We sell teaching kits to schools and clubs. Teachers want a two-wheel self-balancing robot kit, so that pupils can see and program feedback control.

1. Volume is 1,000 kits a year. This is a cheap product.
2. It must use the classrooms' Uno R3 controller: 68.6 x 53.3 mm, sockets at 2.54 mm pitch, outer rows 48.26 mm apart. The USB socket must stay reachable on the built robot.
3. Schools have chargers for 11.1 V three-cell lithium-polymer packs with a four-pole, 2.5 mm balance plug. Charging must need no dismantling.
4. It must run 2 hours a charge at an average of 6 W.
5. It carries 0.2 kg on top, with the load's centre up to 20 mm above the surface.
6. With that load it must recover from a 15 degree lean.
7. It must drive at 0.5 m/s or more on a level floor until the pack is down to 9.6 V. Programs must be able to read each wheel's speed and direction.
8. Keep 8 mm free over the floor, for cable strips.
9. Built, it must fit a shelf bay 250 mm wide, 180 mm high and 100 mm deep, and weigh no more than 1 kg.
10. It will be set down hard: allow five times the loaded weight, shared by both wheels. Use is indoors and dry.
11. Blocked wheels must not damage it. One finger must be able to stop it.
12. Pupils build it with hand tools, without soldering or glue, and the working parts stay visible. Wrongly fitted motor plugs must do no harm.

We are a small kit maker. We and our local subcontractors can cut, bend, machine, print and mould metals and plastics and have circuit boards assembled; catalogue suppliers deliver motors, hardware and electronics.

---

## What a lean and a hard landing ask

I budget 925 g: motors 400, pack 120, wheels 100, plates 140, brackets and posts 110, boards 55. From the pieces' heights, the centre of mass comes about 20 mm over the axle.

- **Lean.** The load's centre sits up to 141.5 mm over the axle. At 15 degrees the tipping moment is (0.925 x 9.81 x 0.020 + 0.2 x 9.81 x 0.1415) x sin 15° = 0.12 N·m.
- **Landing.** 5 x 1.125 kg x 9.81 / 2 = 28 N a wheel.
- **Energy.** Two motors at an estimated 0.2 A each take 4.4 W at 11.1 V. The electronics take 7.5 V x 0.2 A = 1.5 W. Together that is the 6 W of the brief.

## The choices that shape the robot

| Question | Chosen | Alternative, and why it loses |
|---|---|---|
| Gear ratio | 28.9:1 | 50:1 gives only 0.44 m/s on a low pack; 10:1 leaves 0.15 N·m against the 0.12 needed |
| Motor position | 7 mm below the axle | 7 mm above lifts every deck by 14 mm |
| Pack position | flat, on the second deck | between the motors only 6.6 mm is free; on top it takes the load's place and raises the centre of mass by about 11 mm |
| Frame | open plates on posts | a moulded frame needs a tool that 1,000 a year repays slowly; a folded tub hides the parts |
| Motor electronics | one board plugged on the controller | separate modules need loose jumper wires, which pupils misplace |

## Speed and torque from a low pack

The wheels are 70 mm model-car wheels with a 12 mm hexagon hub. Each sits on a brass coupling on the 6 mm shaft of a 37 mm gear motor with an encoder. The motor is rated 360 rpm free and 0.4 N·m stalled at 12 V and 2 A, so it has 6 ohm and gives 0.2 N·m per ampere.

At 9.6 V the bridge loses about 1.9 V and the winding 0.2 A x 6 ohm = 1.2 V. The remaining 6.5 V gives 195 rpm, or 0.71 m/s. Stalled, the bridge loses about 3 V, so 1.1 A flows and each wheel gets 0.22 N·m. The pair's 0.44 N·m is 3.7 times the tipping moment. With the bridge at 85 °C, 0.9 A leaves 0.36 N·m, or 3 times. That compares static moments only; the catch also depends on wheel speed, grip and the control program.

The wheel hangs on the gearbox's bronze bush. At the shaft's 5 mm clip groove, 28 N x 21.4 mm / 12.3 mm³ = 49 MPa. Even tripled for the groove's sharp corners, that is low for hardened steel.

## Hanging the motors under the deck

The shaft lies 7 mm off the gearbox's centre. I turn it toward the deck, so the axle is 15.5 mm below it and the gearbox clears the floor by 35 - 7 - 18.4 = 9.6 mm. With the shaft turned down, it would lie 29.5 mm below the deck, and its boss would run off a 30 mm angle.

Two motors end to end, with 6.6 mm between their encoder discs and a 3 mm bracket web at each end, make the motor deck 148 mm long.

The gearbox covers the bracket's foot, so no tool reaches a bolt there once the motor is on. The foot is therefore tapped: four button-head bolts are driven home first and stand as studs, and the nuts go on from above. The heads clear the gearbox by 1.3 mm.

## Plates that must not crack

Aluminium sheet half as thick weighs about the same as acrylic, but it conducts under the boards. Acrylic needs no finish and no tool, and a laser cuts every opening in one pass. It is brittle, so clamping is held to about 100 N a post: 100 / 11.5 mm² = 9 MPa under a 5 mm hexagon. Nylon patches keep the threads from turning, because liquid lockers craze acrylic.

The motor deck is 5 mm thick and 92 mm deep. Even with the whole landing load at mid-span, 28 N x 99 mm / 354 mm³ = 8 MPa; tripled at the slots' corners, 24 MPa against acrylic's 70. For the motors 60 mm would do, but the battery leads and the left motor's leads loop out to about 45.5 mm from the middle. They would touch the floor first in a forward fall, the battery's still live. With its edge at 46 mm, the deck lands first, at a lean of about 65 degrees. If the robot comes to rest there, the leads stay about 5 mm off the floor. With the load on, it does not: the common centre of mass is (0.925 x 20 + 0.2 x 141.5) / 1.125 = 42 mm over the axle, so it lies 42 x sin 65° = 38 mm ahead of the axle, but the deck's edge touches down only 34 mm ahead. The robot then tips on over the edge and can end on the leads. At the rear it reaches past the balance plug and the supply leads too. The other three plates are 115 x 58 x 3 mm. The top cover is a second battery deck turned half round, which saves a part number; its tie slots also strap down a load.

| Piece | Material | Process |
|---|---|---|
| Motor deck | acrylic, 5 mm | laser-cut |
| Battery deck and cover, controller deck | acrylic, 3 mm | laser-cut |
| Motor brackets | aluminium 6063-T6 angle, 30 x 30 x 3 | sawn, drilled, tapped |
| Shield | FR4, two layers | etched, assembled, soldered |
| Frame posts | brass; nylon under the cover | bought |
| Board posts | nylon | bought |
| Gear motors, couplings, wheels | steel, zinc, brass, ABS, rubber | bought |
| Pack, controller, plugs | - | bought |

For the plates the laser asks only for through cuts, and the acrylic for rounded slot corners. For the brackets, stock angle leaves only a saw cut and holes; bent sheet would add a bending step.

## The board, its stop and its plugs

The shield carries an L298P dual bridge, the motion sensor, a step-down converter and the supply jack. A comparator on each channel chops the current at 1.8 A. A thermistor lowers that to 0.9 A at 85 °C, to keep blocked wheels from overheating the bridge. Of these parts the model has only the bridge and the jack; the others must be placed on the board before release.

Only 9.8 mm is free over the switch stem, too little to press down on it. The stem slides sideways instead, and a finger pushed in from the right end turns the robot off. There is no brake, so it then falls over.

A tongue under each motor header's pins stops a plug that is upside down or one pole off before the contacts meet. Two ribs on the plug straddle the tongue, one 2 mm wide and one 0.8 mm; left and right have them on opposite sides. With equal ribs the plugs could be swapped, and the robot would fall. A swapped plug's wide rib overlaps the tongue by 2 - 0.95 = 1.05 mm, and if the plug is pushed aside by that much, its contacts miss the 0.64 mm pins.

The sockets on the motors are alike. Before packing, we must therefore fix each lead in its motor's socket with a drop of hot-melt glue on the outer side, clear of the encoder disc, and mark the motor left or right. Glue and marks are not in the model yet.

## Wires, building and service

Both motor leads rise through the left slot of the motor deck, run under the battery deck and climb through the left end slots to the shield's left edge. Each slot passes the 15.1 mm wide plug.

1. Screw the short posts to the motor deck.
2. Fit bolts and motor to each bracket, then nut both drives to the deck, each on the side marked on its motor.
3. Add the battery deck with its tied pack, then the controller deck, feeding leads through as each goes on.
4. Plug in the shield and the motors.
5. Lock the couplings, then fit the wheels, which cover the locking screws.
6. Fit the cover and supply plug. Join the battery's T-connector last.

The balance plug hangs free at the rear right for charging. To change the pack, part the T-connector, cut two ties and slide the pack out at the front.

Switched off, the robot cannot stand on its wheels, and leaned against something it could roll off the shelf. It is therefore put away upside down and without its load, on the cover's four screw heads, with the wheels in the air. Its centre of mass is then 159 - 55 = 104 mm up and the heads are 25.5 mm to either side, so it stands until it is tilted by about 14 degrees.

## Check against the brief

| Need | Verdict |
|---|---|
| Cheap, 1,000 a year | not costed; quotes, also for the keyed plugs, are needed before release; no moulds of our own |
| Uno R3, USB reachable | met: outer rows 2 x 24.13 = 48.26 mm apart; the socket faces the open right end |
| 11.1 V pack, charging in place | met: the four-pole, 2.5 mm plug is reached from outside |
| 2 h at 6 W | 11.1 V x 1.3 Ah / 6 W = 2.4 h new, and 2 h until the pack has aged to 83%; current to be tested |
| 0.2 kg, recovery from 15 degrees | torque is at least 3 times the tipping moment; recovery to be tested |
| 0.5 m/s at 9.6 V | 0.71 m/s calculated; to be tested |
| Wheel speed and direction | met by two-channel encoders, 16 x 28.9 = 462 periods a wheel turn |
| 8 mm over the floor | 9.6 mm on unloaded tyres; to be tested with the load, as the tyres may sink by up to 1.6 mm |
| 250 x 180 x 100 mm | met: 225 x 159 mm, and 92 mm deep over the motor deck; it stands there upside down, without a stand |
| 1 kg | budgeted at 925 g, only 75 g under; to be weighed with all wires |
| Five times the weight | to be tested; the static stresses in shaft and deck are low, as at the bracket's outer bolts: 28 N x 34.5 mm / 50 mm³ = 19 MPa |
| Blocked wheels | not shown until the current limiter and its thermistor are in the model; temperatures of bridge and windings to be tested |
| One-finger stop | to be tested with thick fingers: the stem is about 25 mm inside the deck's edge, and 15.8 mm is free over the switch's body |
| Hand tools, visible parts | met: pupils join only screws, nuts, plugs and ties, and the frame's sides are open |
| Wrongly fitted motor plugs | met: upside down, one pole off or swapped, they cannot make contact. Motors bolted on each other's side still make the robot fall; that the circuits bear it is to be tested |

Weak spots. The changes named must be made before release; the model below does not show them yet:

- Any stop can end on the motor deck's edge; that the acrylic bears such falls is to be tested. Leads bent out wider than drawn could still reach the floor.
- With the load on, a forward fall goes on over the deck's edge and can end on the left motor's leads and the battery's, which are still live. These leads must be tied back behind the line from the motor deck's front edge to the cover's; whether the T-connector can then still be drawn out has to be tried. Without the load, a hard fall may tip over the edge too; that is to be tested.
- The deep motor deck hides the motors from steeply above; from the front they stay in view under it.
- The bridge has no heat sink and wastes voltage. If it runs too hot in the test, it must get one.
- Motors bolted on each other's side drive the robot over, and only their marks warn of that. The circuits should bear it. The building guide must add a first run with the wheels in the air.
- Keying left and right differently costs a second type of header and plug.
- Upside down on the shelf, it tips at a push of about 1.5 N near its top. It needs a strap across the front of the shelf bay, at the motor deck's height; the schools must be asked whether they can fit one.
- Only 0.24 mm separates the USB shell from the shield, so no soldered pins may come through there, and the shell needs insulating tape.
- Overtightened posts will crack the acrylic. The kit must get a tool that slips at 0.06 N·m over the running torque; whether the nylon patches run evenly enough for one setting is to be tested.

design.py (build123d, millimetres) builds the pieces and their assembly, and ends with product, the parts list, where each made piece names the folder of its shop programs. Its other words: bodies: what moves as one, the first standing still; joins: how the copies of a body hold; joints: a tree, each at 0 in the pose drawn; holds_by: the pair that keeps a setting, or hand, or load; flexible: thin and springy; couples: gears, screws, belts and cables; rolls: how it runs on the floor; cables: drawn only; order: each copy with the way it comes from, and how far; show: about six seconds of the product at work; along: threaded on before the wire is fixed; in_place: wound, tied or threaded where it sits; yearly: how many are made in a year; spec: the ratings, loads, sizes and flows of such a product; drives: what moves each axis; tools: tool points with their payload; balances: it walks, flies, swims or balances. Part 1 of 2:

FILE: design.py
"""A two-wheel self-balancing robot kit. The axle lies along x; the right wheel is at +x."""

from math import acos, cos, degrees, pi, radians, sin, tan

from build123d import *


# Threads and holes
M3, M3_PITCH, M3_CORE, M3_CLOSE, M3_CLEAR, M3_LOOSE = 3, 0.5, 2.5, 3.2, 3.4, 3.6
M4, M4_PITCH, M4_CLEAR = 4, 0.7, 4.3
DRILL_POINT, TIP_CHAMFER, M3_FLATS, NUT_H = 118, 0.12, 5.5, 2.4
DECK_SCREW, BRACKET_BOLT, WHEEL_SCREW, LOCK_SCREW = 8, 16, 6, 6
MOTOR_SCREW, COVER_SCREW, BOARD_SCREW = 6, 12, 8
SMALL_HEAD_D, SMALL_HEAD_H, SMALL_SLOT = 4, 1.8, 0.5  # DIN 920 M3
BUTTON_D, BUTTON_H, BUTTON_RIM, BUTTON_TOP_D, BUTTON_R, BUTTON_KEY, BUTTON_KEY_DEPTH = 5.7, 1.65, 0.25, 2.4, 3, 2, 1.1  # ISO 7380 M3

# Plates
BASE_L, BASE_W, BASE_T, BASE_R = 148, 92, 5, 5  # deep enough to land before the lead loops in a fall
DECK_L, DECK_W, DECK_T, DECK_R = 115, 58, 3, 4
POST_X, POST_Y = 54, 25.5
LEAD_SLOT_X, LEAD_SLOT_Y, LEAD_SLOT_L, LEAD_SLOT_W = 26, -23.5, 28, 7
END_SLOT_X, END_SLOT_L, END_SLOT_W, SLOT_R = 49.5, 28, 6.5, 2
TIE_XS, TIE_SLOT_Y, TIE_SLOT_L, TIE_SLOT_W = (-26.5, 13), 19.8, 17, 2.4
WINDOW_AT, WINDOW_L, WINDOW_W, WINDOW_R = (36.5, -17), 9.5, 15, 1
JACK_SLOT_AT, JACK_SLOT_L, JACK_SLOT_W = (37, -2.5), 8, 3.4
HOLDER_HOLE_X = 23

# Posts
POST_AF, SHORT_POST, LONG_POST, POST_MOUTH = 5, 12, 30, 0.2
STUD_L, STUD_TIP, POST_TAP = 8, 0.4, 10
COVER_POST, COVER_POST_AF, BOARD_POST, BOARD_POST_D = 20, 5.5, 13, 6
NYLON_STUD, NYLON_TAP = 6, 10

# Motor bracket
ANGLE_LEG, ANGLE_T, BRACKET_W = 30, 3, 40
BOLT_XS, BOLT_Y = (9.5, 23), 9.5
BOLT_RELIEF = 2 * M3_PITCH  # takes the thread's run-out under a bolt's head, so that the head seats
AXLE_DROP, BOSS_HOLE, SINK_D = 15.5, 12.2, 6.72  # countersink for ISO 10642 M3

# Gear motor, 37 mm class: six M3 on a 31 circle, 6 mm shaft with a flat, 7 off centre
GEARBOX_D, GEARBOX_L, SLEEVE_T = 36.8, 24, 0.5
FACE_PCD, FACE_HOLES, FIXING_ANGLES = 31, 6, (-90, -30, 30, 90)
SHAFT_OFFSET, BOSS_D, BOSS_L = 7, 12, 6.5
SHAFT_D, SHAFT_PLAY, SHAFT_OUT, FLAT_L, FLAT_AT = 6, 0.03, 15.5, 12, 2.4
CAN_D, CAN_L, CAN_T = 34.4, 31.5, 0.9
YOKE_T, TOOTH_W = 1.5, 3.2  # the can's wall behind its stepped rim, and the rotor's teeth: they carry the magnets' flux
FRONT_PLATE_T, REAR_PLATE_T, PILLAR_D, PILLAR_ANGLES, PILLAR_SCREW = 4, 3, 4, (60, 180, 300), 2
BUSH_D, AXLE_D, AXLE_SEAT, RUN_PLAY, END_PLAY = 8, 2, 3, 0.04, 0.1
CLIP_D, CLIP_T, CLIP_GROOVE = 9, 0.6, 5
FAST_MODULE, SLOW_MODULE, PINION_Z, FIRST_Z, SLOW_Z = 0.4, 0.5, 10, 25, 34
PRESSURE_ANGLE, PINION_SHIFT, BACKLASH = 20, 0.4, 0.06
OUTPUT_LEVEL, SECOND_LEVEL, FIRST_LEVEL, OUTPUT_B, WHEEL_B = -10, -14, -18.5, 5, 3
SECOND_AXLE_X = SHAFT_OFFSET - SLOW_MODULE * (PINION_Z + SLOW_Z) / 2
FAST_RATIO, SLOW_RATIO = FIRST_Z / PINION_Z, SLOW_Z / PINION_Z
ROTOR_SHAFT_D, ROTOR_D, ROTOR_L, ROTOR_SLOTS, ROTOR_AT = 2, 23.4, 14, 5, -44
WINDING_D, WINDING_OVER, COMMUTATOR_D = 19, 2.5, 6
MAGNET_L, MAGNET_ARC, AIR_GAP = 18, 130, 0.5
NOSE_D, NOSE_L, ROTOR_BUSH_D, ROTOR_BUSH_L, CAP_T = 10, 2, 6, 3, 1.5
BRUSH_W, BRUSH_L = 2.5, 4
TERMINAL_Y, TERMINAL_W, TERMINAL_T, TERMINAL_L = 11.5, 2.8, 0.5, 4.5
ENCODER_D, ENCODER_T, DISC_D, DISC_T, DISC_GAP = 27, 1, 18, 4, 5.2
HALL_R, HALL_SIZE = 10.6, (1.5, 4, 8)
POLE_PAIRS, HALL_PERIODS = 16, 4.25  # the odd quarter period between the two sensors gives the direction
HALL_ANGLES = [180 + s * HALL_PERIODS * 180 / POLE_PAIRS for s in (-1, 1)]
CHIP_CAP_SIZE, CHIP_CAP_R, CHIP_CAP_ANGLES = (1.6, 3.2, 1.2), 11, (62, 180, 298)
VENT_SIZE, VENT_ANGLES, RIM_NOTCH, RIM_NOTCH_ANGLES = (3, 3, 2.5), (120, 300), (2, 2, 1), (70, 250)
PH_PITCH, PH_SIZE, PH_AT = 2, (7.5, 13.9, 4.8), 9.5  # JST PH, six poles, with its plug
CAN_BACK = -GEARBOX_L - CAN_L
ENCODER_BACK = CAN_BACK - NOSE_L - ENCODER_T

# Coupling and wheel: 12 mm hexagon hub of model cars
HEX_AF, COUPLING_L, COUPLING_D, COUPLING_ROUND, LOCK_AT, LEAD_IN = 12, 18, 11.8, 10, 4.5, 0.4
BORE_L = 11.5
TRACK, WHEEL_W, TYRE_D = 198, 27, 70
LIP_D, LIP_T, SEAT_D, BEAD_W = 55, 1.2, 53, 2.8
WELL_D, RIB_T, RIM_FILLET = 50.6, 1.2, 0.4
MOUTH_D, MOUTH_L, BARREL_D, DRAFT = 50.6, 2.6, 47, 1
SPOKES, SPOKE_W, SPOKE_T, DISH, SPOKE_CURVE, SPOKE_SUNK, SPOKE_BLEND = 10, 3.2, 3.3, 7, 45, 0.2, 1.2
HUB_D, HUB_FACE_D, HUB_END, HEAD_POCKET = 17, 12, 9, 8.6
SOCKET_AF, SOCKET_DRAFT, SOCKET_FLOOR, HUB_WEB = 12.15, 0.6, 15, 2
TREAD_PITCHES, TREAD_DEPTH, CROWN, SHOULDER_W, SHOULDER_H = 22, 1, 0.4, 4, 3.2
SIDE_RIBS, SIDE_RIB_PITCH, SIDE_RIB_H, TYRE_W, SEAM_W, SEAM_SUNK = 3, 1, 0.2, 26.4, 0.3, 0.2
CARCASS_T, BEAD_STRETCH, LINER_W, LINER_D, LINER_T = 1.8, 1, 16, 64, 6.5
# Half of an S-shaped centre block, its sipe, and half of a shoulder block, as (across, along) the tread
CENTRE_BLOCK = [(2.3, 4), (-4.3, 4), (-6.3, 1), (-6.3, -2), (-3.5, -4.2), (-3.5, -0.3), (-2.9, 0.5), (-0.6, 0.5), (-0.6, -0.6), (-2.3, -0.6)]
CENTRE_SIPE = [(1.1, 2.8), (-3.8, 2.8), (-5.4, 0.6), (-5.4, -1.7), (-4.4, -2.3), (-4.4, 0.3), (-3.3, 1.7), (1.1, 1.7)]
SHOULDER_BLOCK = [(15, 3.7), (8.6, 4), (6.9, 1.8)]
SHOULDER_SIPE = [(15, 2.6), (9.6, 2.6), (8.3, 1.1)]
SHOULDER_TONGUE = [(15, 1.3), (10.3, 1.3), (9.5, 0.5)]
SHOULDER_SHIFT = -3

# Battery
CELL_L, CELL_W, CELL_T, CELLS, CELL_R, BATTERY_X, TAB_L = 68, 34, 6.3, 3, 2.5, -7, 6
TIE_W, TIE_T, TIE_HEAD, TIE_HEAD_Y = 3.6, 1.1, (6, 6, 4), 12
T_PLUG_SIZE, T_PLUG_PITCH, T_BLADE, T_PLUG_AT, T_PLUG_TURN = (8, 13.5, 8), 7, (7, 1.5, 4), (8, -17), 135
XH_SIZE, XH_PITCH, XH_AT, XH_TILT, XH_TURN = (12.3, 4, 7.8), 2.5, (60.5, 30.5, 79.5), 35, -25  # JST XH, four poles
GUARD_SIZE = (2.5, 26, 14)
BATTERY_H = CELLS * CELL_T

# Controller and shield: Arduino Uno R3 outline, holes and sockets
PITCH, PIN, PIN_HOLE, PCB_T, PCB_R = 2.54, 0.64, 1, 1.6, 1
UNO_L, UNO_W, UNO_X, ROW_Y = 68.6, 53.3, 1.4, 24.13
UNO_HOLES = [(20.46, -ROW_Y), (-30.3, -8.9), (-30.3, 19), (21.7, ROW_Y)]
# Corners of the board, from the USB end and from the edge with the supply sockets
UNO_CORNERS = [(0, 0), (66, 0), (66, 2.5), (UNO_L, 5.1), (UNO_L, 37.8), (66, 40.4), (66, 51.8), (64.5, UNO_W), (0, UNO_W)]
# Each row of sockets: poles, x of the pole nearest the USB end, y
ROWS = {"power": (8, 7.76, ROW_Y), "analog": (6, -15.1, ROW_Y), "low": (8, -10.02, -ROW_Y), "high": (10, 16.9, -ROW_Y)}
SOCKET_H, PIN_IN, PIN_OVER = 8.5, 6, 1
CONTACT_GRIP = 0.04  # a spring contact's hold on its pin
USB_SIZE, USB_AT, USB_MOUTH = (16, 12, 10.8), (34, -11.4), (8.5, 8.4, 7.8)  # USB type B
JACK_L, JACK_W, JACK_H, JACK_FLANGE, JACK_AXIS = 14, 9, 11, 3.5, 6.5
BARREL_PLUG_D, BARREL_PIN_D, BARREL_L = 5.5, 2.1, 9.5  # DC barrel 5.5 x 2.1
JACK_LEGS, JACK_LEG_HOLE = [(-13.5, 0), (-7.5, 0), (-10.5, 4.7)], 1.6
UNO_JACK_AT = (37.5, 19)
SHIELD_JACK_AT = (27.5, 15)
CAP_D, CAP_H, CAP_ATS = 6.3, 5.6, [(18, 16), (11, 17.5)]
CHIP_SIZE, CHIP_AT = (35, 9.5, 7), (-11, 10)
CRYSTAL_SIZE, CRYSTAL_AT = (11, 4.5, 3.6), (16.5, 0.5)
UNO_DIODE_SIZE, UNO_DIODE_AT = (4.4, 2.6, 2.2), (15, 23.5)
REGULATOR_SIZE, REGULATOR_AT = (3.5, 6.5, 1.6), (28, 9)
RESET_SIZE, RESET_AT, RESET_D, RESET_H = (6, 6, 2.6), (29.5, -22.5), 3.4, 1.6
NOTCH_Y = 11
BRIDGE_AT, BRIDGE_SIZE, BRIDGE_SPAN, BRIDGE_LEADS, BRIDGE_LEAD = (-5, 2.5), (15.9, 11, 3.5), 14.2, 10, (0.45, 0.28, 1)  # PowerSO-20
MOTOR_POLES, MOTOR_HEADER_AT, HEADER_RISE, HEADER_REACH, PLUG_GAP, PLUG_L = 6, (-30.3, 6.35), 4.6, 9, 2.7, 14
# The motor plugs' keys lie under them: a tongue on each header, and two ribs on the plug. The wide rib's side tells right from left
TONGUE_REACH, TONGUE_T, KEY_RIB, KEY_WIDE, KEY_PLAY, PLUG_BACK = 11, 1.2, (9, 0.8, 1), 2, 0.15, 2
PLUG_W = MOTOR_POLES * PITCH - END_PLAY
SWITCH_AT, SWITCH_SIZE, SWITCH_PINS, SWITCH_HOLE = (30, 3), (9, 7, 7), (2, 5), 0.9
STEM_SIZE, STEM_COLLAR = (2, 3, 6), (4, 4, 2)
STEM_TRAVEL = 2  # the stem slides sideways, so a finger needs no room over it
ADAPTER_NECK, ADAPTER_RIBS, ADAPTER_RIB_PITCH, ADAPTER_BLOCK, ADAPTER_W, ADAPTER_H = 4.5, 6, 1.7, 7.5, 13.5, 12
TERMINAL_SIZE, TERMINAL_PITCH, TERMINAL_WAY = (7.5, 10.2, 10.5), 5, 3
TERMINAL_WAIST, TERMINAL_LEDGE, WELL_DEPTH, CLAMP_HEAD_H = 6.3, (0.3, 0.8), 2, 1.5
CLAMP_D, CLAMP_PITCH, CLAMP_L = 2, 0.4, 3.5
ADAPTER_FOOT = 2
ADAPTER_L = ADAPTER_NECK + ADAPTER_RIBS * ADAPTER_RIB_PITCH + ADAPTER_BLOCK
CLAMP_SCREWS = [(TERMINAL_SIZE[0] / 2 - LEAD_IN, s * TERMINAL_PITCH / 2, TERMINAL_SIZE[2] - WELL_DEPTH) for s in (1, -1)]

# Levels over the floor
AXLE_Z = TYRE_D / 2
BASE_Z = AXLE_Z + AXLE_DROP
BASE_TOP = BASE_Z + BASE_T
BATTERY_DECK_Z = BASE_TOP + SHORT_POST
BATTERY_Z = BATTERY_DECK_Z + DECK_T
CONTROL_DECK_Z = BATTERY_Z + LONG_POST
CONTROL_TOP = CONTROL_DECK_Z + DECK_T
COVER_Z = CONTROL_TOP + LONG_POST + COVER_POST
UNO_Z = CONTROL_TOP + BOARD_POST
UNO_TOP = UNO_Z + PCB_T
SHIELD_Z = UNO_TOP + SOCKET_H + PITCH
SHIELD_TOP = SHIELD_Z + PCB_T
MOTOR_Z = AXLE_Z - SHAFT_OFFSET
MOTOR_FACE_X = BASE_L / 2 - ANGLE_T
RIM_X = (TRACK - WHEEL_W) / 2
COUPLING_X = RIM_X + SOCKET_FLOOR - COUPLING_L

SIDES = (1, -1)
CORNERS = [(a * POST_X, b * POST_Y) for a in SIDES for b in SIDES]
BOLTS = [(s * (BASE_L / 2 - x), b * BOLT_Y) for s in SIDES for x in BOLT_XS for b in SIDES]
ON = (Align.CENTER, Align.CENTER, Align.MIN)
UNDER = (Align.CENTER, Align.CENTER, Align.MAX)


def polar(r, angle):
    return r * cos(radians(angle)), r * sin(radians(angle))


def point_length(d):
    """Length of a twist drill's point."""
    return d / 2 / tan(radians(DRILL_POINT / 2))


def section(points):
    """Half section of a round piece, from (radius, z) corners."""
    with BuildSketch(Plane.XZ) as half:
        Polygon(*points, align=None)
    return half.sketch


def ring(outer, inner, low, high):
    """Half section of a plain ring or rod."""
    return section([(inner / 2, low), (outer / 2, low), (outer / 2, high), (inner / 2, high)])


def row(poles):
    """Places of the poles along a strip, from its middle."""
    return [(k - (poles - 1) / 2) * PITCH for k in range(poles)]


def row_centre(name):
    poles, first, y = ROWS[name]
    return first - (poles - 1) * PITCH / 2, y


# ---------------------------------------------------------------- plates, posts and brackets

def make_motor_deck():
    with BuildPart() as deck:
        with BuildSketch():
            RectangleRounded(BASE_L, BASE_W, BASE_R)
            with Locations(*CORNERS, *BOLTS):
                Circle(M3_LOOSE / 2, mode=Mode.SUBTRACT)
            with Locations(*[(s * LEAD_SLOT_X, LEAD_SLOT_Y) for s in SIDES]):
                RectangleRounded(LEAD_SLOT_L, LEAD_SLOT_W, SLOT_R, mode=Mode.SUBTRACT)
        extrude(amount=BASE_T)
    return deck.part


def deck_blank():
    """Outline, post holes and cable slots that the three thin plates share."""
    with BuildSketch() as blank:
        RectangleRounded(DECK_L, DECK_W, DECK_R)
        with Locations(*CORNERS):
            Circle(M3_CLEAR / 2, mode=Mode.SUBTRACT)
        with GridLocations(2 * END_SLOT_X, 0, 2, 1):
            RectangleRounded(END_SLOT_W, END_SLOT_L, SLOT_R, mode=Mode.SUBTRACT)
    return blank.sketch


def make_battery_deck():
    """Also the cover, turned half round."""
    with BuildPart() as deck:
        extrude(deck_blank(), amount=DECK_T)
        with BuildSketch():
            with Locations(*[(x, s * TIE_SLOT_Y) for x in TIE_XS for s in SIDES]):
                SlotOverall(TIE_SLOT_L, TIE_SLOT_W)
            with Locations(WINDOW_AT):
                RectangleRounded(WINDOW_L, WINDOW_W, WINDOW_R)
            with Locations(JACK_SLOT_AT):
                SlotOverall(JACK_SLOT_L, JACK_SLOT_W)
            with GridLocations(2 * HOLDER_HOLE_X, 0, 2, 1):
                Circle(M3_CLOSE / 2)
        extrude(amount=DECK_T, mode=Mode.SUBTRACT)
    return deck.part


def make_controller_deck():
    with BuildPart() as deck:
        extrude(deck_blank(), amount=DECK_T)
        with Locations(*UNO_HOLES):
            Hole(M3_CLEAR / 2)
    return deck.part


def make_short_post():
    with BuildPart() as post:
        with BuildSketch():
            RegularPolygon(POST_AF / 2, 6, major_radius=False)
        extrude(amount=SHORT_POST)
        with Locations(*post.faces().filter_by(Plane.XY)):
            CounterSinkHole(M3 / 2, M3 / 2 + POST_MOUTH, SHORT_POST, 90)
    return post.part


def make_long_post():
    with BuildPart() as post:
        with BuildSketch():
            RegularPolygon(POST_AF / 2, 6, major_radius=False)
        extrude(amount=LONG_POST)
        Cylinder(M3 / 2, STUD_L, align=UNDER)
        chamfer(post.edges().sort_by(Axis.Z)[0], STUD_TIP)
        with Locations((0, 0, LONG_POST)):
            CounterSinkHole(M3 / 2, M3 / 2 + POST_MOUTH, POST_TAP, 90)
    return post.part


def make_cover_post():
    with BuildPart() as post:
        with BuildSketch():
            RegularPolygon(COVER_POST_AF / 2, 6, major_radius=False)
        extrude(amount=COVER_POST)
        Cylinder(M3 / 2, NYLON_STUD, align=UNDER)
        with Locations((0, 0, COVER_POST)):
            Hole(M3 / 2, NYLON_TAP)
    return post.part


def make_board_post():
    with BuildPart() as post:
        Cylinder(BOARD_POST_D / 2, BOARD_POST, align=ON)
        Cylinder(M3 / 2, NYLON_STUD, align=UNDER)
        with Locations((0, 0, BOARD_POST)):
            Hole(M3 / 2, NYLON_TAP)
    return post.part


def motor_holes():
    """The four fixing holes in the bracket's web, as (y, z)."""
    return [(polar(FACE_PCD / 2, a)[1], AXLE_DROP + SHAFT_OFFSET - polar(FACE_PCD / 2, a)[0]) for a in FIXING_ANGLES]


def make_motor_bracket():
    """Stock angle: the foot lies along x, the web along z. The foot is tapped, so that its bolts stand fast as studs."""
    with BuildPart() as bracket:
        with BuildSketch(Plane.XZ):
            Rectangle(ANGLE_LEG, ANGLE_T, align=Align.MIN)
            Rectangle(ANGLE_T, ANGLE_LEG, align=Align.MIN)
        extrude(amount=BRACKET_W / 2, both=True)
        with Locations(*[(x, s * BOLT_Y, ANGLE_T) for x in BOLT_XS for s in SIDES]):
            CounterBoreHole(M3 / 2, M3_CLEAR / 2, BOLT_RELIEF, ANGLE_T)
        with Locations(*[Plane((0, y, z), z_dir=(-1, 0, 0)) for y, z in motor_holes()]):
            CounterSinkHole(M3_CLEAR / 2, SINK_D / 2, ANGLE_T, 90)
        with Locations(Plane((0, 0, AXLE_DROP), z_dir=(-1, 0, 0))):
            Hole(BOSS_HOLE / 2, ANGLE_T)
    return bracket.part


# ---------------------------------------------------------------- coupling and wheel

def make_coupling():
    corner, bore = HEX_AF / 2 / cos(radians(30)), SHAFT_D / 2
    with BuildPart() as coupling:
        with BuildSketch():
            RegularPolygon(HEX_AF / 2, 6, major_radius=False)
        extrude(amount=COUPLING_L)
        # Turned body, with lead-ins at the bore and on the hexagon's corners
        revolve(section([
            (bore + LEAD_IN, 0), (COUPLING_D / 2 - LEAD_IN, 0), (COUPLING_D / 2, LEAD_IN), (COUPLING_D / 2, COUPLING_ROUND), (corner + LEAD_IN, COUPLING_ROUND),
            (corner + LEAD_IN, COUPLING_L - (corner + LEAD_IN - COUPLING_D / 2)), (COUPLING_D / 2, COUPLING_L), (M4 / 2 + POST_MOUTH, COUPLING_L), (M4 / 2, COUPLING_L - POST_MOUTH),
            (M4 / 2, BORE_L + point_length(SHAFT_D - M4)), (bore, BORE_L), (bore, LEAD_IN)]), Axis.Z, mode=Mode.INTERSECT)
        # Locking screw
        with BuildSketch(Plane.YZ):
            with Locations((0, LOCK_AT)):
                Circle(M3 / 2)
        extrude(amount=COUPLING_D, mode=Mode.SUBTRACT)
    return coupling.part


def spoke_back():
    """Back of the spokes from the hub to the barrel, as (radius, z)."""
    return [(HUB_D / 2, SOCKET_FLOOR), (BARREL_D / 2, WHEEL_W - SPOKE_T - LIP_T)]


def rim_drum():
    """Half section of all within the barrel's outside: lips, bead seats, retaining ribs and the well."""
    lip, seat, well, rib = LIP_D / 2, SEAT_D / 2, WELL_D / 2, LIP_T + BEAD_W
    flange = [(lip, 0), (lip, LIP_T), (seat, LIP_T), (seat, rib), (lip, rib), (lip, rib + RIB_T), (well, rib + RIB_T)]
    with BuildSketch(Plane.XZ) as drum:
        Polygon((0, 0), *flange, *[(r, WHEEL_W - z) for r, z in reversed(flange)], (0, WHEEL_W), align=None)
        fillet([v for v in drum.vertices() if M4 < v.X < lip - RIM_FILLET], RIM_FILLET)
    return drum.sketch


def make_rim():
    """The inner face is at z = 0."""
    lean = tan(radians(DRAFT))
    mouth, barrel, hub, hub_face, head_seat = MOUTH_D / 2, BARREL_D / 2, HUB_D / 2, WHEEL_W - DISH, SOCKET_FLOOR + HUB_WEB
    root, tip = spoke_back()
    with BuildSketch() as windows:
        Circle(mouth - SPOKE_SUNK)
        Circle(HUB_FACE_D / 2 + 2 * LEAD_IN, mode=Mode.SUBTRACT)
        with PolarLocations(0, SPOKES // 2, start_angle=180 / SPOKES, angular_range=180):
            Rectangle(LIP_D, SPOKE_W, mode=Mode.SUBTRACT)
        fillet([v for v in windows.vertices() if v.center().length > hub], SPOKE_BLEND)
    with BuildPart() as rim:
        # Spokes: a dished disc, pierced by windows that blend into the barrel
        with BuildSketch(Plane.XZ):
            with BuildLine():
                face = RadiusArc((HUB_FACE_D / 2 - SPOKE_SUNK, hub_face - SPOKE_SUNK), (mouth + SPOKE_SUNK, WHEEL_W - SPOKE_SUNK), SPOKE_CURVE)
                Polyline(face @ 1, (mouth + SPOKE_SUNK, tip[1]), tip, root, (HUB_FACE_D / 2 - SPOKE_SUNK, head_seat), face @ 0)
            make_face()
        revolve(axis=Axis.Z)
        extrude(windows.sketch, amount=WHEEL_W, dir=(0, 0, 1), mode=Mode.SUBTRACT)
        # Barrel
        revolve(rim_drum() - section([
            (0, WHEEL_W), (mouth, WHEEL_W), (mouth - lean * MOUTH_L, WHEEL_W - MOUTH_L), (barrel + lean * MOUTH_L, WHEEL_W - MOUTH_L), tip,
            (barrel + lean * tip[1], LIP_T + BEAD_W), (mouth - lean * MOUTH_L, MOUTH_L), (mouth, 0), (0, 0)]), Axis.Z)
        # Hub, with the pocket for the screw's head
        revolve(section([(M4_CLEAR / 2, HUB_END), (hub - lean * (SOCKET_FLOOR - HUB_END), HUB_END), root, (HUB_FACE_D / 2 + LEAD_IN, head_seat), (HUB_FACE_D / 2, hub_face),
                         (HEAD_POCKET / 2 + 2 * lean * HUB_WEB, hub_face), (HEAD_POCKET / 2, head_seat), (M4_CLEAR / 2, head_seat)]), Axis.Z)
        # Hexagon socket with its lead-in
        with BuildSketch(Plane.XY.offset(SOCKET_FLOOR)):
            RegularPolygon(SOCKET_AF / 2, 6, major_radius=False)
        extrude(amount=HUB_END - SOCKET_FLOOR, taper=-SOCKET_DRAFT, mode=Mode.SUBTRACT)
        chamfer(rim.faces().filter_by(Plane.XY).sort_by_distance((hub, 0, HUB_END))[0].inner_wires()[0].edges(), LEAD_IN)
    return rim.part


def tyre_room():
    """Inside of half the tyre from its bead to its middle, as (radius, z)."""
    half, lip, bead, inner = WHEEL_W / 2, LIP_D / 2, SEAT_D / 2 - BEAD_STRETCH, TYRE_D / 2 - TREAD_DEPTH - CARCASS_T
    toe, wall = half - LIP_T - BEAD_W, TYRE_W / 2 - SIDE_RIB_H - CARCASS_T
    return [(bead, half - LIP_T), (bead, toe), (lip, toe), (lip + LIP_T, wall), (inner - CARCASS_T, wall), (inner - CROWN / 2, LINER_W / 2), (inner, 0)]


def tyre_section():
    """Section through the smooth tyre; z = 0 is its middle."""
    top, half, lip = TYRE_D / 2, TYRE_W / 2, LIP_D / 2
    wall = half - SIDE_RIB_H
    side = (top - CROWN - SHOULDER_H, wall)
    ribs = [p for k in range(SIDE_RIBS, 0, -1) for r in [lip + (k - 0.5) * SIDE_RIB_PITCH]
            for p in ((r + SIDE_RIB_PITCH / 3, wall), (r, half), (r - SIDE_RIB_PITCH / 3, wall))]
    both = lambda points: points + [(r, -z) for r, z in reversed(points[:-1])]
    with BuildSketch(Plane.XZ) as cut:
        with BuildLine():
            crown = ThreePointArc(both([(top - CROWN, half - SHOULDER_W), (top, 0)]))
            for s, end, way in ((1, 0, -1), (-1, 1, 1)):
                TangentArc(crown @ end, (side[0], s * side[1]), tangent=way * (crown % end))
            Polyline(both([side, *ribs, (lip, wall), (lip, WHEEL_W / 2 - LIP_T), *tyre_room()]))
        make_face()
    return cut.sketch


def groove_section():
    """All that lies over the floor of the tread's grooves, which run out over the shoulders."""
    floor, out, half = TYRE_D / 2 - TREAD_DEPTH, TYRE_D / 2 + TREAD_DEPTH, TYRE_W / 2
    bend, run_out = (floor - CROWN, half - SHOULDER_W), (floor - CROWN - SHOULDER_H / 2 - TREAD_DEPTH / 2, half + SIDE_RIB_H)
    with BuildSketch(Plane.XZ) as cut:
        with BuildLine():
            ThreePointArc(bend, (floor, 0), (bend[0], -bend[1]))
            Polyline(bend, run_out, (out, run_out[1]), (out, -run_out[1]), (run_out[0], -run_out[1]), (bend[0], -bend[1]))
        make_face()
        # The mould's seam runs round the middle
        with Locations((TYRE_D / 2 - SEAM_SUNK, 0)):
            Rectangle(2 * TREAD_DEPTH, SEAM_W, align=(Align.MAX, Align.CENTER), mode=Mode.SUBTRACT)
    return cut.sketch


def tread_blocks():
    """The three blocks of one pitch, on a plane inside the carcass, each with its angle round the tyre."""
    flat = lambda points, s=1: [(s * along, s * across) for across, along in points]
    whole = lambda half: half + [(across, -along) for across, along in reversed(half)]
    root = Plane.YZ.offset(TYRE_D / 2 - SHOULDER_H - 2 * TREAD_DEPTH)
    with BuildSketch(root) as centre:
        Polygon(*flat(CENTRE_BLOCK), *flat(CENTRE_BLOCK, -1), align=None)
        for s in SIDES:
            Polygon(*flat(CENTRE_SIPE, s), align=None, mode=Mode.SUBTRACT)
    with BuildSketch(root) as shoulder:
        Polygon(*flat(whole(SHOULDER_BLOCK)), align=None)
        Polygon(*flat(whole(SHOULDER_SIPE)), align=None, mode=Mode.SUBTRACT)
        Polygon(*flat(whole(SHOULDER_TONGUE)), align=None)
    turn = degrees(SHOULDER_SHIFT / (TYRE_D / 2))
    return [(centre.sketch, 0), (shoulder.sketch, turn), (shoulder.sketch.rotate(Axis.X, 180), -turn)]


def make_tyre():
    step = 360 / TREAD_PITCHES
    with BuildPart() as blocks:
        for block, turn in tread_blocks():
            extrude(block.rotate(Axis.Z, turn), amount=SHOULDER_H + 4 * TREAD_DEPTH, dir=polar(1, turn))
    with BuildPart() as grooves:
        revolve(groove_section(), Axis.Z, step)
        with PolarLocations(0, 2, angular_range=2 * step):
            add(blocks.part, mode=Mode.SUBTRACT)
    with BuildPart() as pitch:
        revolve(tyre_section(), Axis.Z, step)
        add(grooves.part, mode=Mode.SUBTRACT)
    with BuildPart() as tyre:
        add(pitch.part.fuse(*[pitch.part.rotate(Axis.Z, k * step) for k in range(1, TREAD_PITCHES)], glue=True), clean=False)
    return tyre.part


def make_tyre_liner():
    with BuildPart() as liner:
        revolve(ring(LINER_D, LINER_D - 2 * LINER_T, -LINER_W / 2, LINER_W / 2), Axis.Z)
    return liner.part


# ---------------------------------------------------------------- gear motor
# z runs out along the shaft from the gearbox's face; x points from the motor's axis to the output shaft.

def gear(module, teeth, shift, turn=0.0):
    """Involute spur gear, with a tooth on x, or so many pitches further."""
    pitch_r, angle = module * teeth / 2, radians(PRESSURE_ANGLE)
    base, tip, root = pitch_r * cos(angle), pitch_r + module * (0.95 + shift), pitch_r - module * (1.25 - shift)
    involute = lambda a: tan(a) - a
    half = lambda r: degrees((pi * module / 2 + 2 * shift * module * tan(angle) - BACKLASH) / (2 * pitch_r) + involute(angle) - involute(acos(min(base / r, 1))))
    foot, step = max(base, root), 360 / teeth
    flank = (foot, (foot + tip) / 2, tip)
    edges = []
    for k in range(teeth):
        mid = (k + turn) * step
        rise, fall = [polar(r, mid - half(r)) for r in flank], [polar(r, mid + half(r)) for r in reversed(flank)]
        gap = [fall[-1], *([polar(root, mid + half(foot)), polar(root, mid + step - half(foot))] if root < foot else []), polar(foot, mid + step - half(foot))]
        edges += [Edge.make_three_point_arc(*rise), Edge.make_line(rise[-1], fall[0]), Edge.make_three_point_arc(*fall), *(Edge.make_line(a, b) for a, b in zip(gap, gap[1:]))]
    return Face(Wire(edges))


def at_level(z, sketch):
    return sketch.moved(Location((0, 0, z)))


def make_gearbox_sleeve():
    with BuildPart() as sleeve:
        revolve(ring(GEARBOX_D, GEARBOX_D - 2 * SLEEVE_T, -GEARBOX_L, 0), Axis.Z)
    return sleeve.part


def make_gearbox_front():
    with BuildPart() as plate:
        Cylinder(GEARBOX_D / 2 - SLEEVE_T, FRONT_PLATE_T, align=UNDER)
        with Locations((SHAFT_OFFSET, 0)):
            Cylinder(BOSS_D / 2, BOSS_L, align=ON)
        chamfer(plate.edges().group_by(Axis.Z)[-1], 2 * LEAD_IN)
        with Locations((SHAFT_OFFSET, 0)):
            Hole(BUSH_D / 2)
        with PolarLocations(FACE_PCD / 2, FACE_HOLES, start_angle=FIXING_ANGLES[0]):
            Hole(M3 / 2)
        with Locations(*[polar(FACE_PCD / 2, a) for a in PILLAR_ANGLES]):
            CounterSinkHole(PILLAR_SCREW / 2, PILLAR_D / 2, counter_sink_angle=90)
        with Locations((SECOND_AXLE_X, 0, -FRONT_PLATE_T)):
            Cylinder(AXLE_D / 2, AXLE_SEAT, align=ON, mode=Mode.SUBTRACT)
    return plate.part


def make_gearbox_rear():
    with BuildPart() as plate:
        revolve(ring(GEARBOX_D - 2 * SLEEVE_T, NOSE_D, -GEARBOX_L, REAR_PLATE_T - GEARBOX_L), Axis.Z)
        # Web that carries the second axle, over the motor's nose
        revolve(ring(NOSE_D + 1, ROTOR_BUSH_D - 0.5, NOSE_L - GEARBOX_L, REAR_PLATE_T - GEARBOX_L), Axis.Z)
        with Locations(*[(*polar(FACE_PCD / 2, a), -FRONT_PLATE_T) for a in PILLAR_ANGLES]):
            Cylinder(PILLAR_D / 2, GEARBOX_L - FRONT_PLATE_T, align=UNDER)
            Cylinder(PILLAR_SCREW / 2, 3 * PILLAR_SCREW, align=UNDER, mode=Mode.SUBTRACT)
        # Spacers under the two combined gears, and the axles' seats
        for x, level in ((SHAFT_OFFSET, FIRST_LEVEL), (SECOND_AXLE_X, SECOND_LEVEL)):
            with Locations((x, 0, level - END_PLAY)):
                Cylinder(AXLE_D / 2 + SLEEVE_T / 2 + END_PLAY, level - END_PLAY + GEARBOX_L - NOSE_L, align=UNDER)
                Cylinder(AXLE_D / 2, level - END_PLAY + GEARBOX_L - NOSE_L, align=UNDER, mode=Mode.SUBTRACT)
    return plate.part


def make_gearbox_screw():
    with BuildPart() as screw:
        head, length = (PILLAR_D - PILLAR_SCREW) / 2, FRONT_PLATE_T + 2 * PILLAR_SCREW
        revolve(section([(0, 0), (PILLAR_D / 2, 0), (PILLAR_SCREW / 2, -head), (PILLAR_SCREW / 2, -length), (0, -length)]), Axis.Z)
        with PolarLocations(0, 2, angular_range=180):
            Box(PILLAR_SCREW, SLEEVE_T, head, align=UNDER, mode=Mode.SUBTRACT)
    return screw.part


def make_output_bush():
    with BuildPart() as bush:
        revolve(ring(BUSH_D, SHAFT_D, OUTPUT_LEVEL + OUTPUT_B + END_PLAY, BOSS_L), Axis.Z)
    return bush.part


def make_gear_axle(top):
    with BuildPart() as axle:
        revolve(ring(AXLE_D, 0, NOSE_L - GEARBOX_L, top), Axis.Z)
    return axle.part


def make_output_shaft():
    tip = BOSS_L + SHAFT_OUT
    with BuildPart() as shaft:
        revolve(ring(SHAFT_D - SHAFT_PLAY, 0, OUTPUT_LEVEL, tip), Axis.Z)
        chamfer(shaft.edges().sort_by(Axis.Z)[-1], LEAD_IN)
        revolve(ring(SHAFT_D, CLIP_GROOVE, BOSS_L + END_PLAY, BOSS_L + END_PLAY + CLIP_T), Axis.Z, mode=Mode.SUBTRACT)
        revolve(ring(AXLE_D + RUN_PLAY, 0, OUTPUT_LEVEL, OUTPUT_LEVEL + AXLE_SEAT + 1), Axis.Z, mode=Mode.SUBTRACT)
        with Locations((FLAT_AT, 0, tip)):
            Box(SHAFT_D, SHAFT_D, FLAT_L, align=(Align.MIN, Align.CENTER, Align.MAX), mode=Mode.SUBTRACT)
    return shaft.part


def make_shaft_clip():
    with BuildPart() as clip:
        with BuildSketch(Plane.XY.offset(BOSS_L + END_PLAY)):
            Circle(CLIP_D / 2)
            Circle(CLIP_GROOVE / 2, mode=Mode.SUBTRACT)
            Rectangle(CLIP_D, CLIP_GROOVE - 1, align=(Align.MAX, Align.CENTER), mode=Mode.SUBTRACT)
        extrude(amount=CLIP_T)
    return clip.part


def make_output_gear():
    with BuildPart() as wheel:
        extrude(at_level(OUTPUT_LEVEL, gear(SLOW_MODULE, SLOW_Z, -PINION_SHIFT, 0.5)), amount=OUTPUT_B)
        Hole((SHAFT_D - SHAFT_PLAY) / 2)
    return wheel.part


def make_combined_gear(module, teeth, turn, level, top):
    """A wheel and the next stage's pinion in one piece."""
    with BuildPart() as pair:
        extrude(at_level(level, gear(module, teeth, -PINION_SHIFT, turn)), amount=WHEEL_B)
        extrude(at_level(level + WHEEL_B, gear(SLOW_MODULE, PINION_Z, PINION_SHIFT)), amount=top - level - WHEEL_B)
        Hole((AXLE_D + RUN_PLAY) / 2, GEARBOX_L)
    return pair.part


def make_motor_pinion():
    with BuildPart() as pinion:
        extrude(at_level(FIRST_LEVEL - SLEEVE_T, gear(FAST_MODULE, PINION_Z, PINION_SHIFT)), amount=WHEEL_B + 2 * SLEEVE_T)
        Hole(ROTOR_SHAFT_D / 2, GEARBOX_L)
    return pinion.part


def make_motor_can():
    r, front = CAN_D / 2, -GEARBOX_L
    with BuildPart() as can:
        revolve(section([(ROTOR_BUSH_D / 2, front + NOSE_L), (NOSE_D / 2, front + NOSE_L), (NOSE_D / 2, front), (r, front), (r, CAN_BACK),
                         (r - CAN_T, CAN_BACK), (r - CAN_T, CAN_BACK + CAP_T), (r - YOKE_T, CAN_BACK + CAP_T), (r - YOKE_T, front - YOKE_T), (ROTOR_BUSH_D / 2, front - YOKE_T)]), Axis.Z)
        fillet(can.edges().filter_by(GeomType.CIRCLE).filter_by_position(Axis.Z, front, front).sort_by(SortBy.RADIUS)[-1], 1.5 * CAN_T)
        # Four tabs staked over the brush cap
        with Locations((0, 0, CAN_BACK)):
            with PolarLocations(r - CAN_T, 4, start_angle=45):
                Box(1.5 * CAN_T, TERMINAL_W, CAN_T, align=UNDER)
        # Vents in the shoulder, and notches in the rim
        with Locations(*[Rot(0, 0, a) * Pos(r, 0, front) for a in VENT_ANGLES]):
            Box(*VENT_SIZE, align=(Align.MAX, Align.CENTER, Align.MAX), mode=Mode.SUBTRACT)
        with Locations(*[Rot(0, 0, a) * Pos(r, 0, CAN_BACK) for a in RIM_NOTCH_ANGLES]):
            Box(*RIM_NOTCH, align=(Align.MAX, Align.CENTER, Align.MIN), mode=Mode.SUBTRACT)
    return can.part


def make_motor_magnet():
    with BuildPart() as magnet:
        low = ROTOR_AT + (ROTOR_L - MAGNET_L) / 2
        revolve(ring(CAN_D - 2 * YOKE_T, ROTOR_D + 2 * AIR_GAP, low, low + MAGNET_L).rotate(Axis.Z, -MAGNET_ARC / 2), Axis.Z, MAGNET_ARC)
    return magnet.part


def make_rotor_bush():
    with BuildPart() as bush:
        revolve(ring(ROTOR_BUSH_D, ROTOR_SHAFT_D + RUN_PLAY, 0, ROTOR_BUSH_L), Axis.Z)
    return bush.part


def make_brush_cap():
    with BuildPart() as cap:
        revolve(ring(CAN_D - 2 * CAN_T, ROTOR_BUSH_D, CAN_BACK, CAN_BACK + CAP_T), Axis.Z)
        revolve(ring(NOSE_D, ROTOR_BUSH_D, CAN_BACK - NOSE_L, CAN_BACK), Axis.Z)
        with Locations(*[(0, s * TERMINAL_Y, CAN_BACK) for s in SIDES]):
            Box(TERMINAL_W, TERMINAL_T, CAP_T, align=ON, mode=Mode.SUBTRACT)
    return cap.part


def make_motor_terminal():
    """Solder tag, and inside the cap the arm that carries the brush."""
    with BuildPart() as tag:
        with Locations((0, TERMINAL_Y, CAN_BACK - TERMINAL_L)):
            Box(TERMINAL_W, TERMINAL_T, TERMINAL_L + CAP_T + 1 + BRUSH_W, align=ON)
        with Locations((0, TERMINAL_Y, CAN_BACK + CAP_T + 1)):
            Box(TERMINAL_T, TERMINAL_Y - COMMUTATOR_D / 2 - BRUSH_L, BRUSH_W, align=(Align.CENTER, Align.MAX, Align.MIN))
    return tag.part


def make_motor_brush():
    with BuildPart() as brush:
        with BuildSketch(Plane.XY.offset(CAN_BACK + CAP_T + 1)):
            Rectangle(BRUSH_W, COMMUTATOR_D / 2 + BRUSH_L, align=(Align.CENTER, Align.MIN))
            Circle(COMMUTATOR_D / 2, mode=Mode.SUBTRACT)
        extrude(amount=BRUSH_W)
    return brush.part


def make_rotor_shaft():
    with BuildPart() as shaft:
        revolve(ring(ROTOR_SHAFT_D, 0, ENCODER_BACK - DISC_GAP - DISC_T, FIRST_LEVEL + WHEEL_B + SLEEVE_T), Axis.Z)
    return shaft.part


def rotor_stack():
    """Lamination with T-shaped teeth."""
    with BuildSketch(Plane.XY.offset(ROTOR_AT)) as sheet:
        Circle(ROTOR_D / 2)
        Circle(WINDING_D / 2 + SLEEVE_T, mode=Mode.SUBTRACT)
        with PolarLocations(ROTOR_D / 2, ROTOR_SLOTS, start_angle=180):
            Rectangle(BRUSH_L, ROTOR_SHAFT_D, mode=Mode.SUBTRACT)
        with PolarLocations(0, ROTOR_SLOTS):
            Rectangle(WINDING_D / 2 + 2 * SLEEVE_T, TOOTH_W, align=(Align.MIN, Align.CENTER))
        Circle(COMMUTATOR_D / 2)
        Circle(ROTOR_SHAFT_D / 2, mode=Mode.SUBTRACT)
    return sheet.sketch


def make_rotor_core():
    with BuildPart() as core:
        extrude(rotor_stack(), amount=ROTOR_L)
    return core.part


def make_rotor_winding():
    with BuildPart() as winding:
        revolve(ring(WINDING_D, COMMUTATOR_D + 1, ROTOR_AT - WINDING_OVER, ROTOR_AT + ROTOR_L + WINDING_OVER), Axis.Z)
        extrude(rotor_stack(), amount=ROTOR_L, mode=Mode.SUBTRACT)
    return winding.part


def make_commutator():
    low = CAN_BACK - NOSE_L + ROTOR_BUSH_L + END_PLAY
    with BuildPart() as drum:
        revolve(ring(COMMUTATOR_D, ROTOR_SHAFT_D, low + 1, ROTOR_AT), Axis.Z)
        revolve(ring(2 * ROTOR_SHAFT_D, ROTOR_SHAFT_D, low, low + 1), Axis.Z)
    return drum.part


def make_rotor_spacer():
    with BuildPart() as spacer:
        revolve(ring(2 * ROTOR_SHAFT_D, ROTOR_SHAFT_D, ROTOR_AT + ROTOR_L, NOSE_L - GEARBOX_L - ROTOR_BUSH_L - END_PLAY), Axis.Z)
    return spacer.part


def make_encoder_board():
    with BuildPart() as board:
        revolve(ring(ENCODER_D, ROTOR_BUSH_D, ENCODER_BACK, ENCODER_BACK + ENCODER_T), Axis.Z)
        with Locations(*[(0, s * TERMINAL_Y, ENCODER_BACK) for s in SIDES]):
            Box(TERMINAL_W, TERMINAL_T, ENCODER_T, align=ON, mode=Mode.SUBTRACT)
    return board.part


def make_hall_sensor():
    with BuildPart() as sensor:
        with Locations((HALL_R, 0, ENCODER_BACK)):
            Box(*HALL_SIZE, align=UNDER)
    return sensor.part


def make_encoder_capacitor():
    """Two suppress the brushes' sparks; the third steadies the sensors' supply."""
    with BuildPart() as chip:
        with Locations((CHIP_CAP_R, 0, ENCODER_BACK)):
            Box(*CHIP_CAP_SIZE, align=UNDER)
    return chip.part


def make_encoder_socket():
    with BuildPart() as socket:
        with Locations((PH_AT, 0, ENCODER_BACK)):
            Box(*PH_SIZE, align=UNDER)
        with BuildSketch(Plane.YZ.offset(PH_AT + PH_SIZE[0] / 2)):
            with Locations((0, ENCODER_BACK - PH_SIZE[2] / 2)):
                with GridLocations(PH_PITCH, 0, MOTOR_POLES, 1):
                    Rectangle(0.7 * PH_PITCH, PH_PITCH)
        extrude(amount=-1, mode=Mode.SUBTRACT)
    return socket.part


def make_encoder_magnet():
    with BuildPart() as disc:
        revolve(ring(DISC_D, ROTOR_SHAFT_D, ENCODER_BACK - DISC_GAP - DISC_T, ENCODER_BACK - DISC_GAP), Axis.Z)
    return disc.part


# ---------------------------------------------------------------- battery and its plugs

def make_battery():
    """Three pouch cells, one on another."""
    with BuildPart() as cell:
        Box(CELL_L, CELL_W, CELL_T, align=ON)
        fillet(cell.edges().filter_by(Axis.Z), CELL_R)
        fillet(cell.faces().filter_by(Plane.XY).edges(), CELL_R / 2)
    with BuildPart() as pack:
        with Locations(*[(0, 0, k * CELL_T) for k in range(CELLS)]):
            add(cell.part)
    return pack.part


def make_battery_end():
    """The taped end that covers the cells' tabs and their protection board."""
    with BuildPart() as end:
        Box(TAB_L, CELL_W - CELL_R, BATTERY_H, align=(Align.MIN, Align.CENTER, Align.MIN))
        fillet(end.edges().filter_by(Axis.X) + end.faces().sort_by(Axis.X)[-1].edges(), CELL_R)
        add(make_protection_board(), mode=Mode.SUBTRACT)
    return end.part


def make_protection_board():
    with BuildPart() as board:
        with Locations((0, 0, BATTERY_H / 2)):
            Box(*GUARD_SIZE, align=(Align.MIN, Align.CENTER, Align.CENTER))
    return board.part


def make_battery_tie():
    """Drawn tight round the pack and the deck; z = 0 is the deck's underside."""
    inside = TIE_SLOT_Y - TIE_SLOT_W / 2
    with BuildPart() as tie:
        with BuildSketch(Plane.YZ):
            for grow, mode in ((TIE_T, Mode.ADD), (0, Mode.SUBTRACT)):
                half = [(inside + grow, -grow), (inside + grow, DECK_T), (CELL_W / 2 + grow, DECK_T + BATTERY_H - CELL_R / 2)]
                with BuildLine() as loop:
                    top = DECK_T + BATTERY_H + grow
                    for s in SIDES:
                        Polyline((0, -grow), *[(s * y, z) for y, z in half])
                        RadiusArc((s * half[-1][0], half[-1][1]), (s * (CELL_W - CELL_R) / 2, top), -s * (CELL_R / 2 + grow))
                        Line((s * (CELL_W - CELL_R) / 2, top), (0, top))
                make_face(loop.edges(), mode=mode)
        extrude(amount=TIE_W / 2, both=True)
        with Locations((0, TIE_HEAD_Y, 0)):
            Box(*TIE_HEAD, align=UNDER)
    return tie.part


def t_blades(grip=0):
    with BuildSketch(Plane.YZ) as blades:
        with Locations((T_PLUG_PITCH / 2, T_PLUG_SIZE[2] / 2)):
            Rectangle(T_BLADE[1] - grip, T_BLADE[2])
        with Locations((-T_PLUG_PITCH / 2, T_PLUG_SIZE[2] / 2)):
            Rectangle(T_BLADE[1] - grip, T_BLADE[2], rotation=90)
    return blades.sketch


def make_t_socket():
    with BuildPart() as half:
        Box(*T_PLUG_SIZE, align=(Align.MAX, Align.CENTER, Align.MIN))
        chamfer(half.edges().filter_by(Axis.X), LEAD_IN)
        extrude(t_blades(CONTACT_GRIP), amount=-T_BLADE[0], mode=Mode.SUBTRACT)
    return half.part


def make_t_plug():
    with BuildPart() as half:
        Box(*T_PLUG_SIZE, align=(Align.MIN, Align.CENTER, Align.MIN))
        chamfer(half.edges().filter_by(Axis.X), LEAD_IN)
        extrude(t_blades(), amount=-T_BLADE[0])
    return half.part


def make_balance_plug():
    """The wires enter at z = 0."""
    with BuildPart() as plug:
        Box(XH_SIZE[0] - 1.5, *XH_SIZE[1:], align=UNDER)
        Box(XH_SIZE[0], XH_SIZE[1] + 1, 1, align=UNDER)
        with Locations(*[(s * XH_PITCH * 1.5, XH_SIZE[1] / 2, -1) for s in SIDES]):
            Box(1, 1.4, XH_SIZE[2] - 2, align=UNDER)
        with Locations((0, 0, -XH_SIZE[2])):
            with GridLocations(XH_PITCH, 0, CELLS + 1, 1):
                Box(1, 1, XH_SIZE[2] / 2, align=ON, mode=Mode.SUBTRACT)
    return plug.part


# ---------------------------------------------------------------- controller

def make_controller_board():
    with BuildPart() as board:
        with BuildSketch():
            Polygon(*[(UNO_X + UNO_L / 2 - x, UNO_W / 2 - y) for x, y in UNO_CORNERS], align=None)
            with Locations(*UNO_HOLES):
                Circle(M3_CLOSE / 2, mode=Mode.SUBTRACT)
            with Locations(*[p for name in ROWS for p in row_pins(name)]):
                Circle(PIN_HOLE / 2, mode=Mode.SUBTRACT)
        extrude(amount=PCB_T)
    return board.part


def make_socket_strip(poles):
    with BuildPart() as strip:
        Box(poles * PITCH, PITCH, SOCKET_H, align=ON)
        with Locations(*[(x, 0, SOCKET_H) for x in row(poles)]):
            Box(PIN, PIN - CONTACT_GRIP, PIN_IN + 1, align=UNDER, mode=Mode.SUBTRACT)
        with Locations(*[(x, 0) for x in row(poles)]):
            Box(PIN, PIN, PCB_T + PIN_OVER, align=UNDER)
    return strip.part


def make_usb_socket():
    with BuildPart() as shell:
        Box(*USB_SIZE, align=ON)
        with BuildSketch(Plane.YZ.offset(USB_SIZE[0] / 2)) as mouth:
            with Locations((0, USB_SIZE[2] / 2)):
                Rectangle(*USB_MOUTH[1:])
                chamfer(mouth.vertices().group_by(Axis.Y)[-1], 1.5)
                Rectangle(USB_MOUTH[1] * 0.6, USB_MOUTH[2] * 0.4, mode=Mode.SUBTRACT)
        extrude(amount=-USB_MOUTH[0], mode=Mode.SUBTRACT)
    return shell.part


def make_barrel_jack(legs=True):
    """The mouth is at x = 0 and faces +x."""
    with BuildPart() as jack:
        Box(JACK_FLANGE, JACK_W, JACK_H, align=(Align.MAX, Align.CENTER, Align.MIN))
        with BuildSketch(Plane.YZ):
            Rectangle(JACK_W, JACK_AXIS, align=(Align.CENTER, Align.MIN))
            with Locations((0, JACK_AXIS)):
                Circle(JACK_H - JACK_AXIS - LEAD_IN)
        extrude(amount=-JACK_L)
        with BuildSketch(Plane.YZ):
            with Locations((0, JACK_AXIS)):
                Circle(BARREL_PLUG_D / 2)
                Circle(BARREL_PIN_D / 2, mode=Mode.SUBTRACT)
        extrude(amount=-BARREL_L, mode=Mode.SUBTRACT)
        with Locations(JACK_LEGS[2]):
            Box(BRUSH_W, 2 * TERMINAL_T, JACK_AXIS - 1, align=ON)
        if legs:
            with Locations(*JACK_LEGS):
                Box(PIN, PIN, PCB_T + PIN_OVER, align=UNDER)
    return jack.part


def make_capacitor():
    with BuildPart() as can:
        Cylinder(CAP_D / 2, CAP_H, align=ON)
        fillet(can.edges().sort_by(Axis.Z)[-1], LEAD_IN)
    return can.part


def make_block(size, radius):
    """A plain component: chip, diode or crystal."""
    with BuildPart() as block:
        with BuildSketch():
            RectangleRounded(*size[:2], radius)
        extrude(amount=size[2])
    return block.part


def make_reset_switch():
    with BuildPart() as body:
        Box(*RESET_SIZE, align=ON)
        with Locations((0, 0, RESET_SIZE[2])):
            Hole(RESET_D / 2, RESET_H)
    return body.part


def make_reset_button():
    with BuildPart() as button:
        Cylinder(RESET_D / 2, 2 * RESET_H)
    return button.part


# ---------------------------------------------------------------- shield and its connectors

def shield_outline():
    """Corners of the board; one is cut out under the supply plug."""
    right, left, half = UNO_X + UNO_L / 2, UNO_X - UNO_L / 2, UNO_W / 2
    return [(left, -half), (right, -half), (right, NOTCH_Y), (SHIELD_JACK_AT[0], NOTCH_Y), (SHIELD_JACK_AT[0], half), (left, half)]

def row_pins(name):
    """The poles of one row, from the USB end."""
    poles, first, y = ROWS[name]
    return [(first - k * PITCH, y) for k in range(poles)]


def motor_header_at(s):
    """The right motor's header lies toward +y."""
    return MOTOR_HEADER_AT[0], MOTOR_HEADER_AT[1] + s * MOTOR_POLES * PITCH / 2


def motor_pins(s):
    x, middle = motor_header_at(s)
    return [(x, middle + y) for y in row(MOTOR_POLES)]


def switch_pins():
    return [(k * SWITCH_PINS[0], s * SWITCH_PINS[1] / 2) for s in SIDES for k in (-1, 0, 1)]


def make_shield():
    with BuildPart() as board:
        with BuildSketch() as outline:
            Polygon(*shield_outline(), align=None)
            fillet(outline.vertices(), PCB_R)
            with Locations(*[p for name in ROWS for p in row_pins(name)], *[p for s in SIDES for p in motor_pins(s)]):
                Circle(PIN_HOLE / 2, mode=Mode.SUBTRACT)
            with Locations(SHIELD_JACK_AT):
                with Locations(*JACK_LEGS):
                    Circle(JACK_LEG_HOLE / 2, mode=Mode.SUBTRACT)
            with Locations(SWITCH_AT):
                with Locations(*switch_pins()):
                    Circle(SWITCH_HOLE / 2, mode=Mode.SUBTRACT)
        extrude(amount=PCB_T)
    return board.part


def make_motor_bridge():
    """Dual full bridge on its slug, with gull-wing leads."""
    (length, width, height), (lead_w, lead_t, foot) = BRIDGE_SIZE, BRIDGE_LEAD
    knee = BRIDGE_SPAN / 2 - foot
    with BuildPart() as lead:
        with BuildSketch(Plane.YZ):
            Polygon((width / 2, height / 2), (knee + lead_t, height / 2), (knee + lead_t, lead_t), (knee + foot, lead_t), (knee + foot, 0), (knee, 0),
                    (knee, height / 2 - lead_t), (width / 2, height / 2 - lead_t), align=None)
        extrude(amount=lead_w / 2, both=True)
    with BuildPart() as chip:
        Box(length, width, height, align=ON)
        chamfer(chip.edges().group_by(Axis.Z)[-1], LEAD_IN)
        with Locations(*[Pos(x / 2, 0) * Rot(0, 0, turn) for x in row(BRIDGE_LEADS) for turn in (0, 180)]):
            add(lead.part)
    return chip.part


def make_pin_strip(poles):
    """Hangs under the shield, whose underside is z = 0."""
    with BuildPart() as strip:
        with BuildSketch():
            Rectangle(poles * PITCH, PITCH - 2 * LEAD_IN)
            with Locations(*[(x, 0) for x in row(poles)]):
                Rectangle(PITCH - 2 * LEAD_IN, PITCH)
        extrude(amount=-PITCH)
        with Locations(*[(x, 0, -PITCH - PIN_IN) for x in row(poles)]):
            Box(PIN, PIN, PIN_IN + PITCH + PCB_T + PIN_OVER, align=ON)
    return strip.part


def make_motor_header(s):
    """Six angled pins, which point to -x. The tongue under them meets a plug that is turned over, a pole off or the other motor's before the pins do."""
    tongue_top = HEADER_RISE - PITCH / 2 - KEY_PLAY
    with BuildPart() as header:
        Box(PITCH, PLUG_W, PITCH, align=ON)
        with Locations((-PITCH / 2 + TERMINAL_T, s * (KEY_RIB[1] - KEY_WIDE) / 2, tongue_top)):
            Box(TONGUE_REACH - PITCH / 2 + TERMINAL_T, PLUG_W - KEY_RIB[1] - KEY_WIDE - 2 * KEY_PLAY, TONGUE_T, align=(Align.MAX, Align.CENTER, Align.MAX))
        chamfer(header.edges().filter_by(Axis.Z).group_by(Axis.X)[0], LEAD_IN)
        with Locations(*[(0, y, -PCB_T - PIN_OVER) for y in row(MOTOR_POLES)]):
            Box(PIN, PIN, PCB_T + PIN_OVER + HEADER_RISE + PIN / 2, align=ON)
        with Locations(*[(0, y, HEADER_RISE) for y in row(MOTOR_POLES)]):
            Box(HEADER_REACH, PIN, PIN, align=(Align.MAX, Align.CENTER, Align.CENTER))
    return header.part


def make_motor_plug(s):
    """Six-pole crimp housing; its mouth is at x = 0. Its ribs straddle the header's tongue, the wide one on side s."""
    with BuildPart() as plug:
        with Locations((0, 0, PLUG_BACK)):
            Box(PLUG_L, PLUG_W, PLUG_BACK + PITCH / 2, align=(Align.MAX, Align.CENTER, Align.MAX))
        for side, width in ((s, KEY_WIDE), (-s, KEY_RIB[1])):
            with Locations((0, side * (PLUG_W - width) / 2, -PITCH / 2)):
                Box(KEY_RIB[0], width, KEY_RIB[2], align=(Align.MAX, Align.CENTER, Align.MAX))
        with Locations(*[(0, y) for y in row(MOTOR_POLES)]):
            Box(HEADER_REACH - PLUG_GAP, PIN, PIN - CONTACT_GRIP, align=(Align.MAX, Align.CENTER, Align.CENTER), mode=Mode.SUBTRACT)
        # Windows of the contacts' latches
        with Locations(*[(-PLUG_L / 2, y, PLUG_BACK) for y in row(MOTOR_POLES)]):
            Box(PLUG_L / 4, PITCH / 2, LEAD_IN, align=UNDER, mode=Mode.SUBTRACT)
    return plug.part
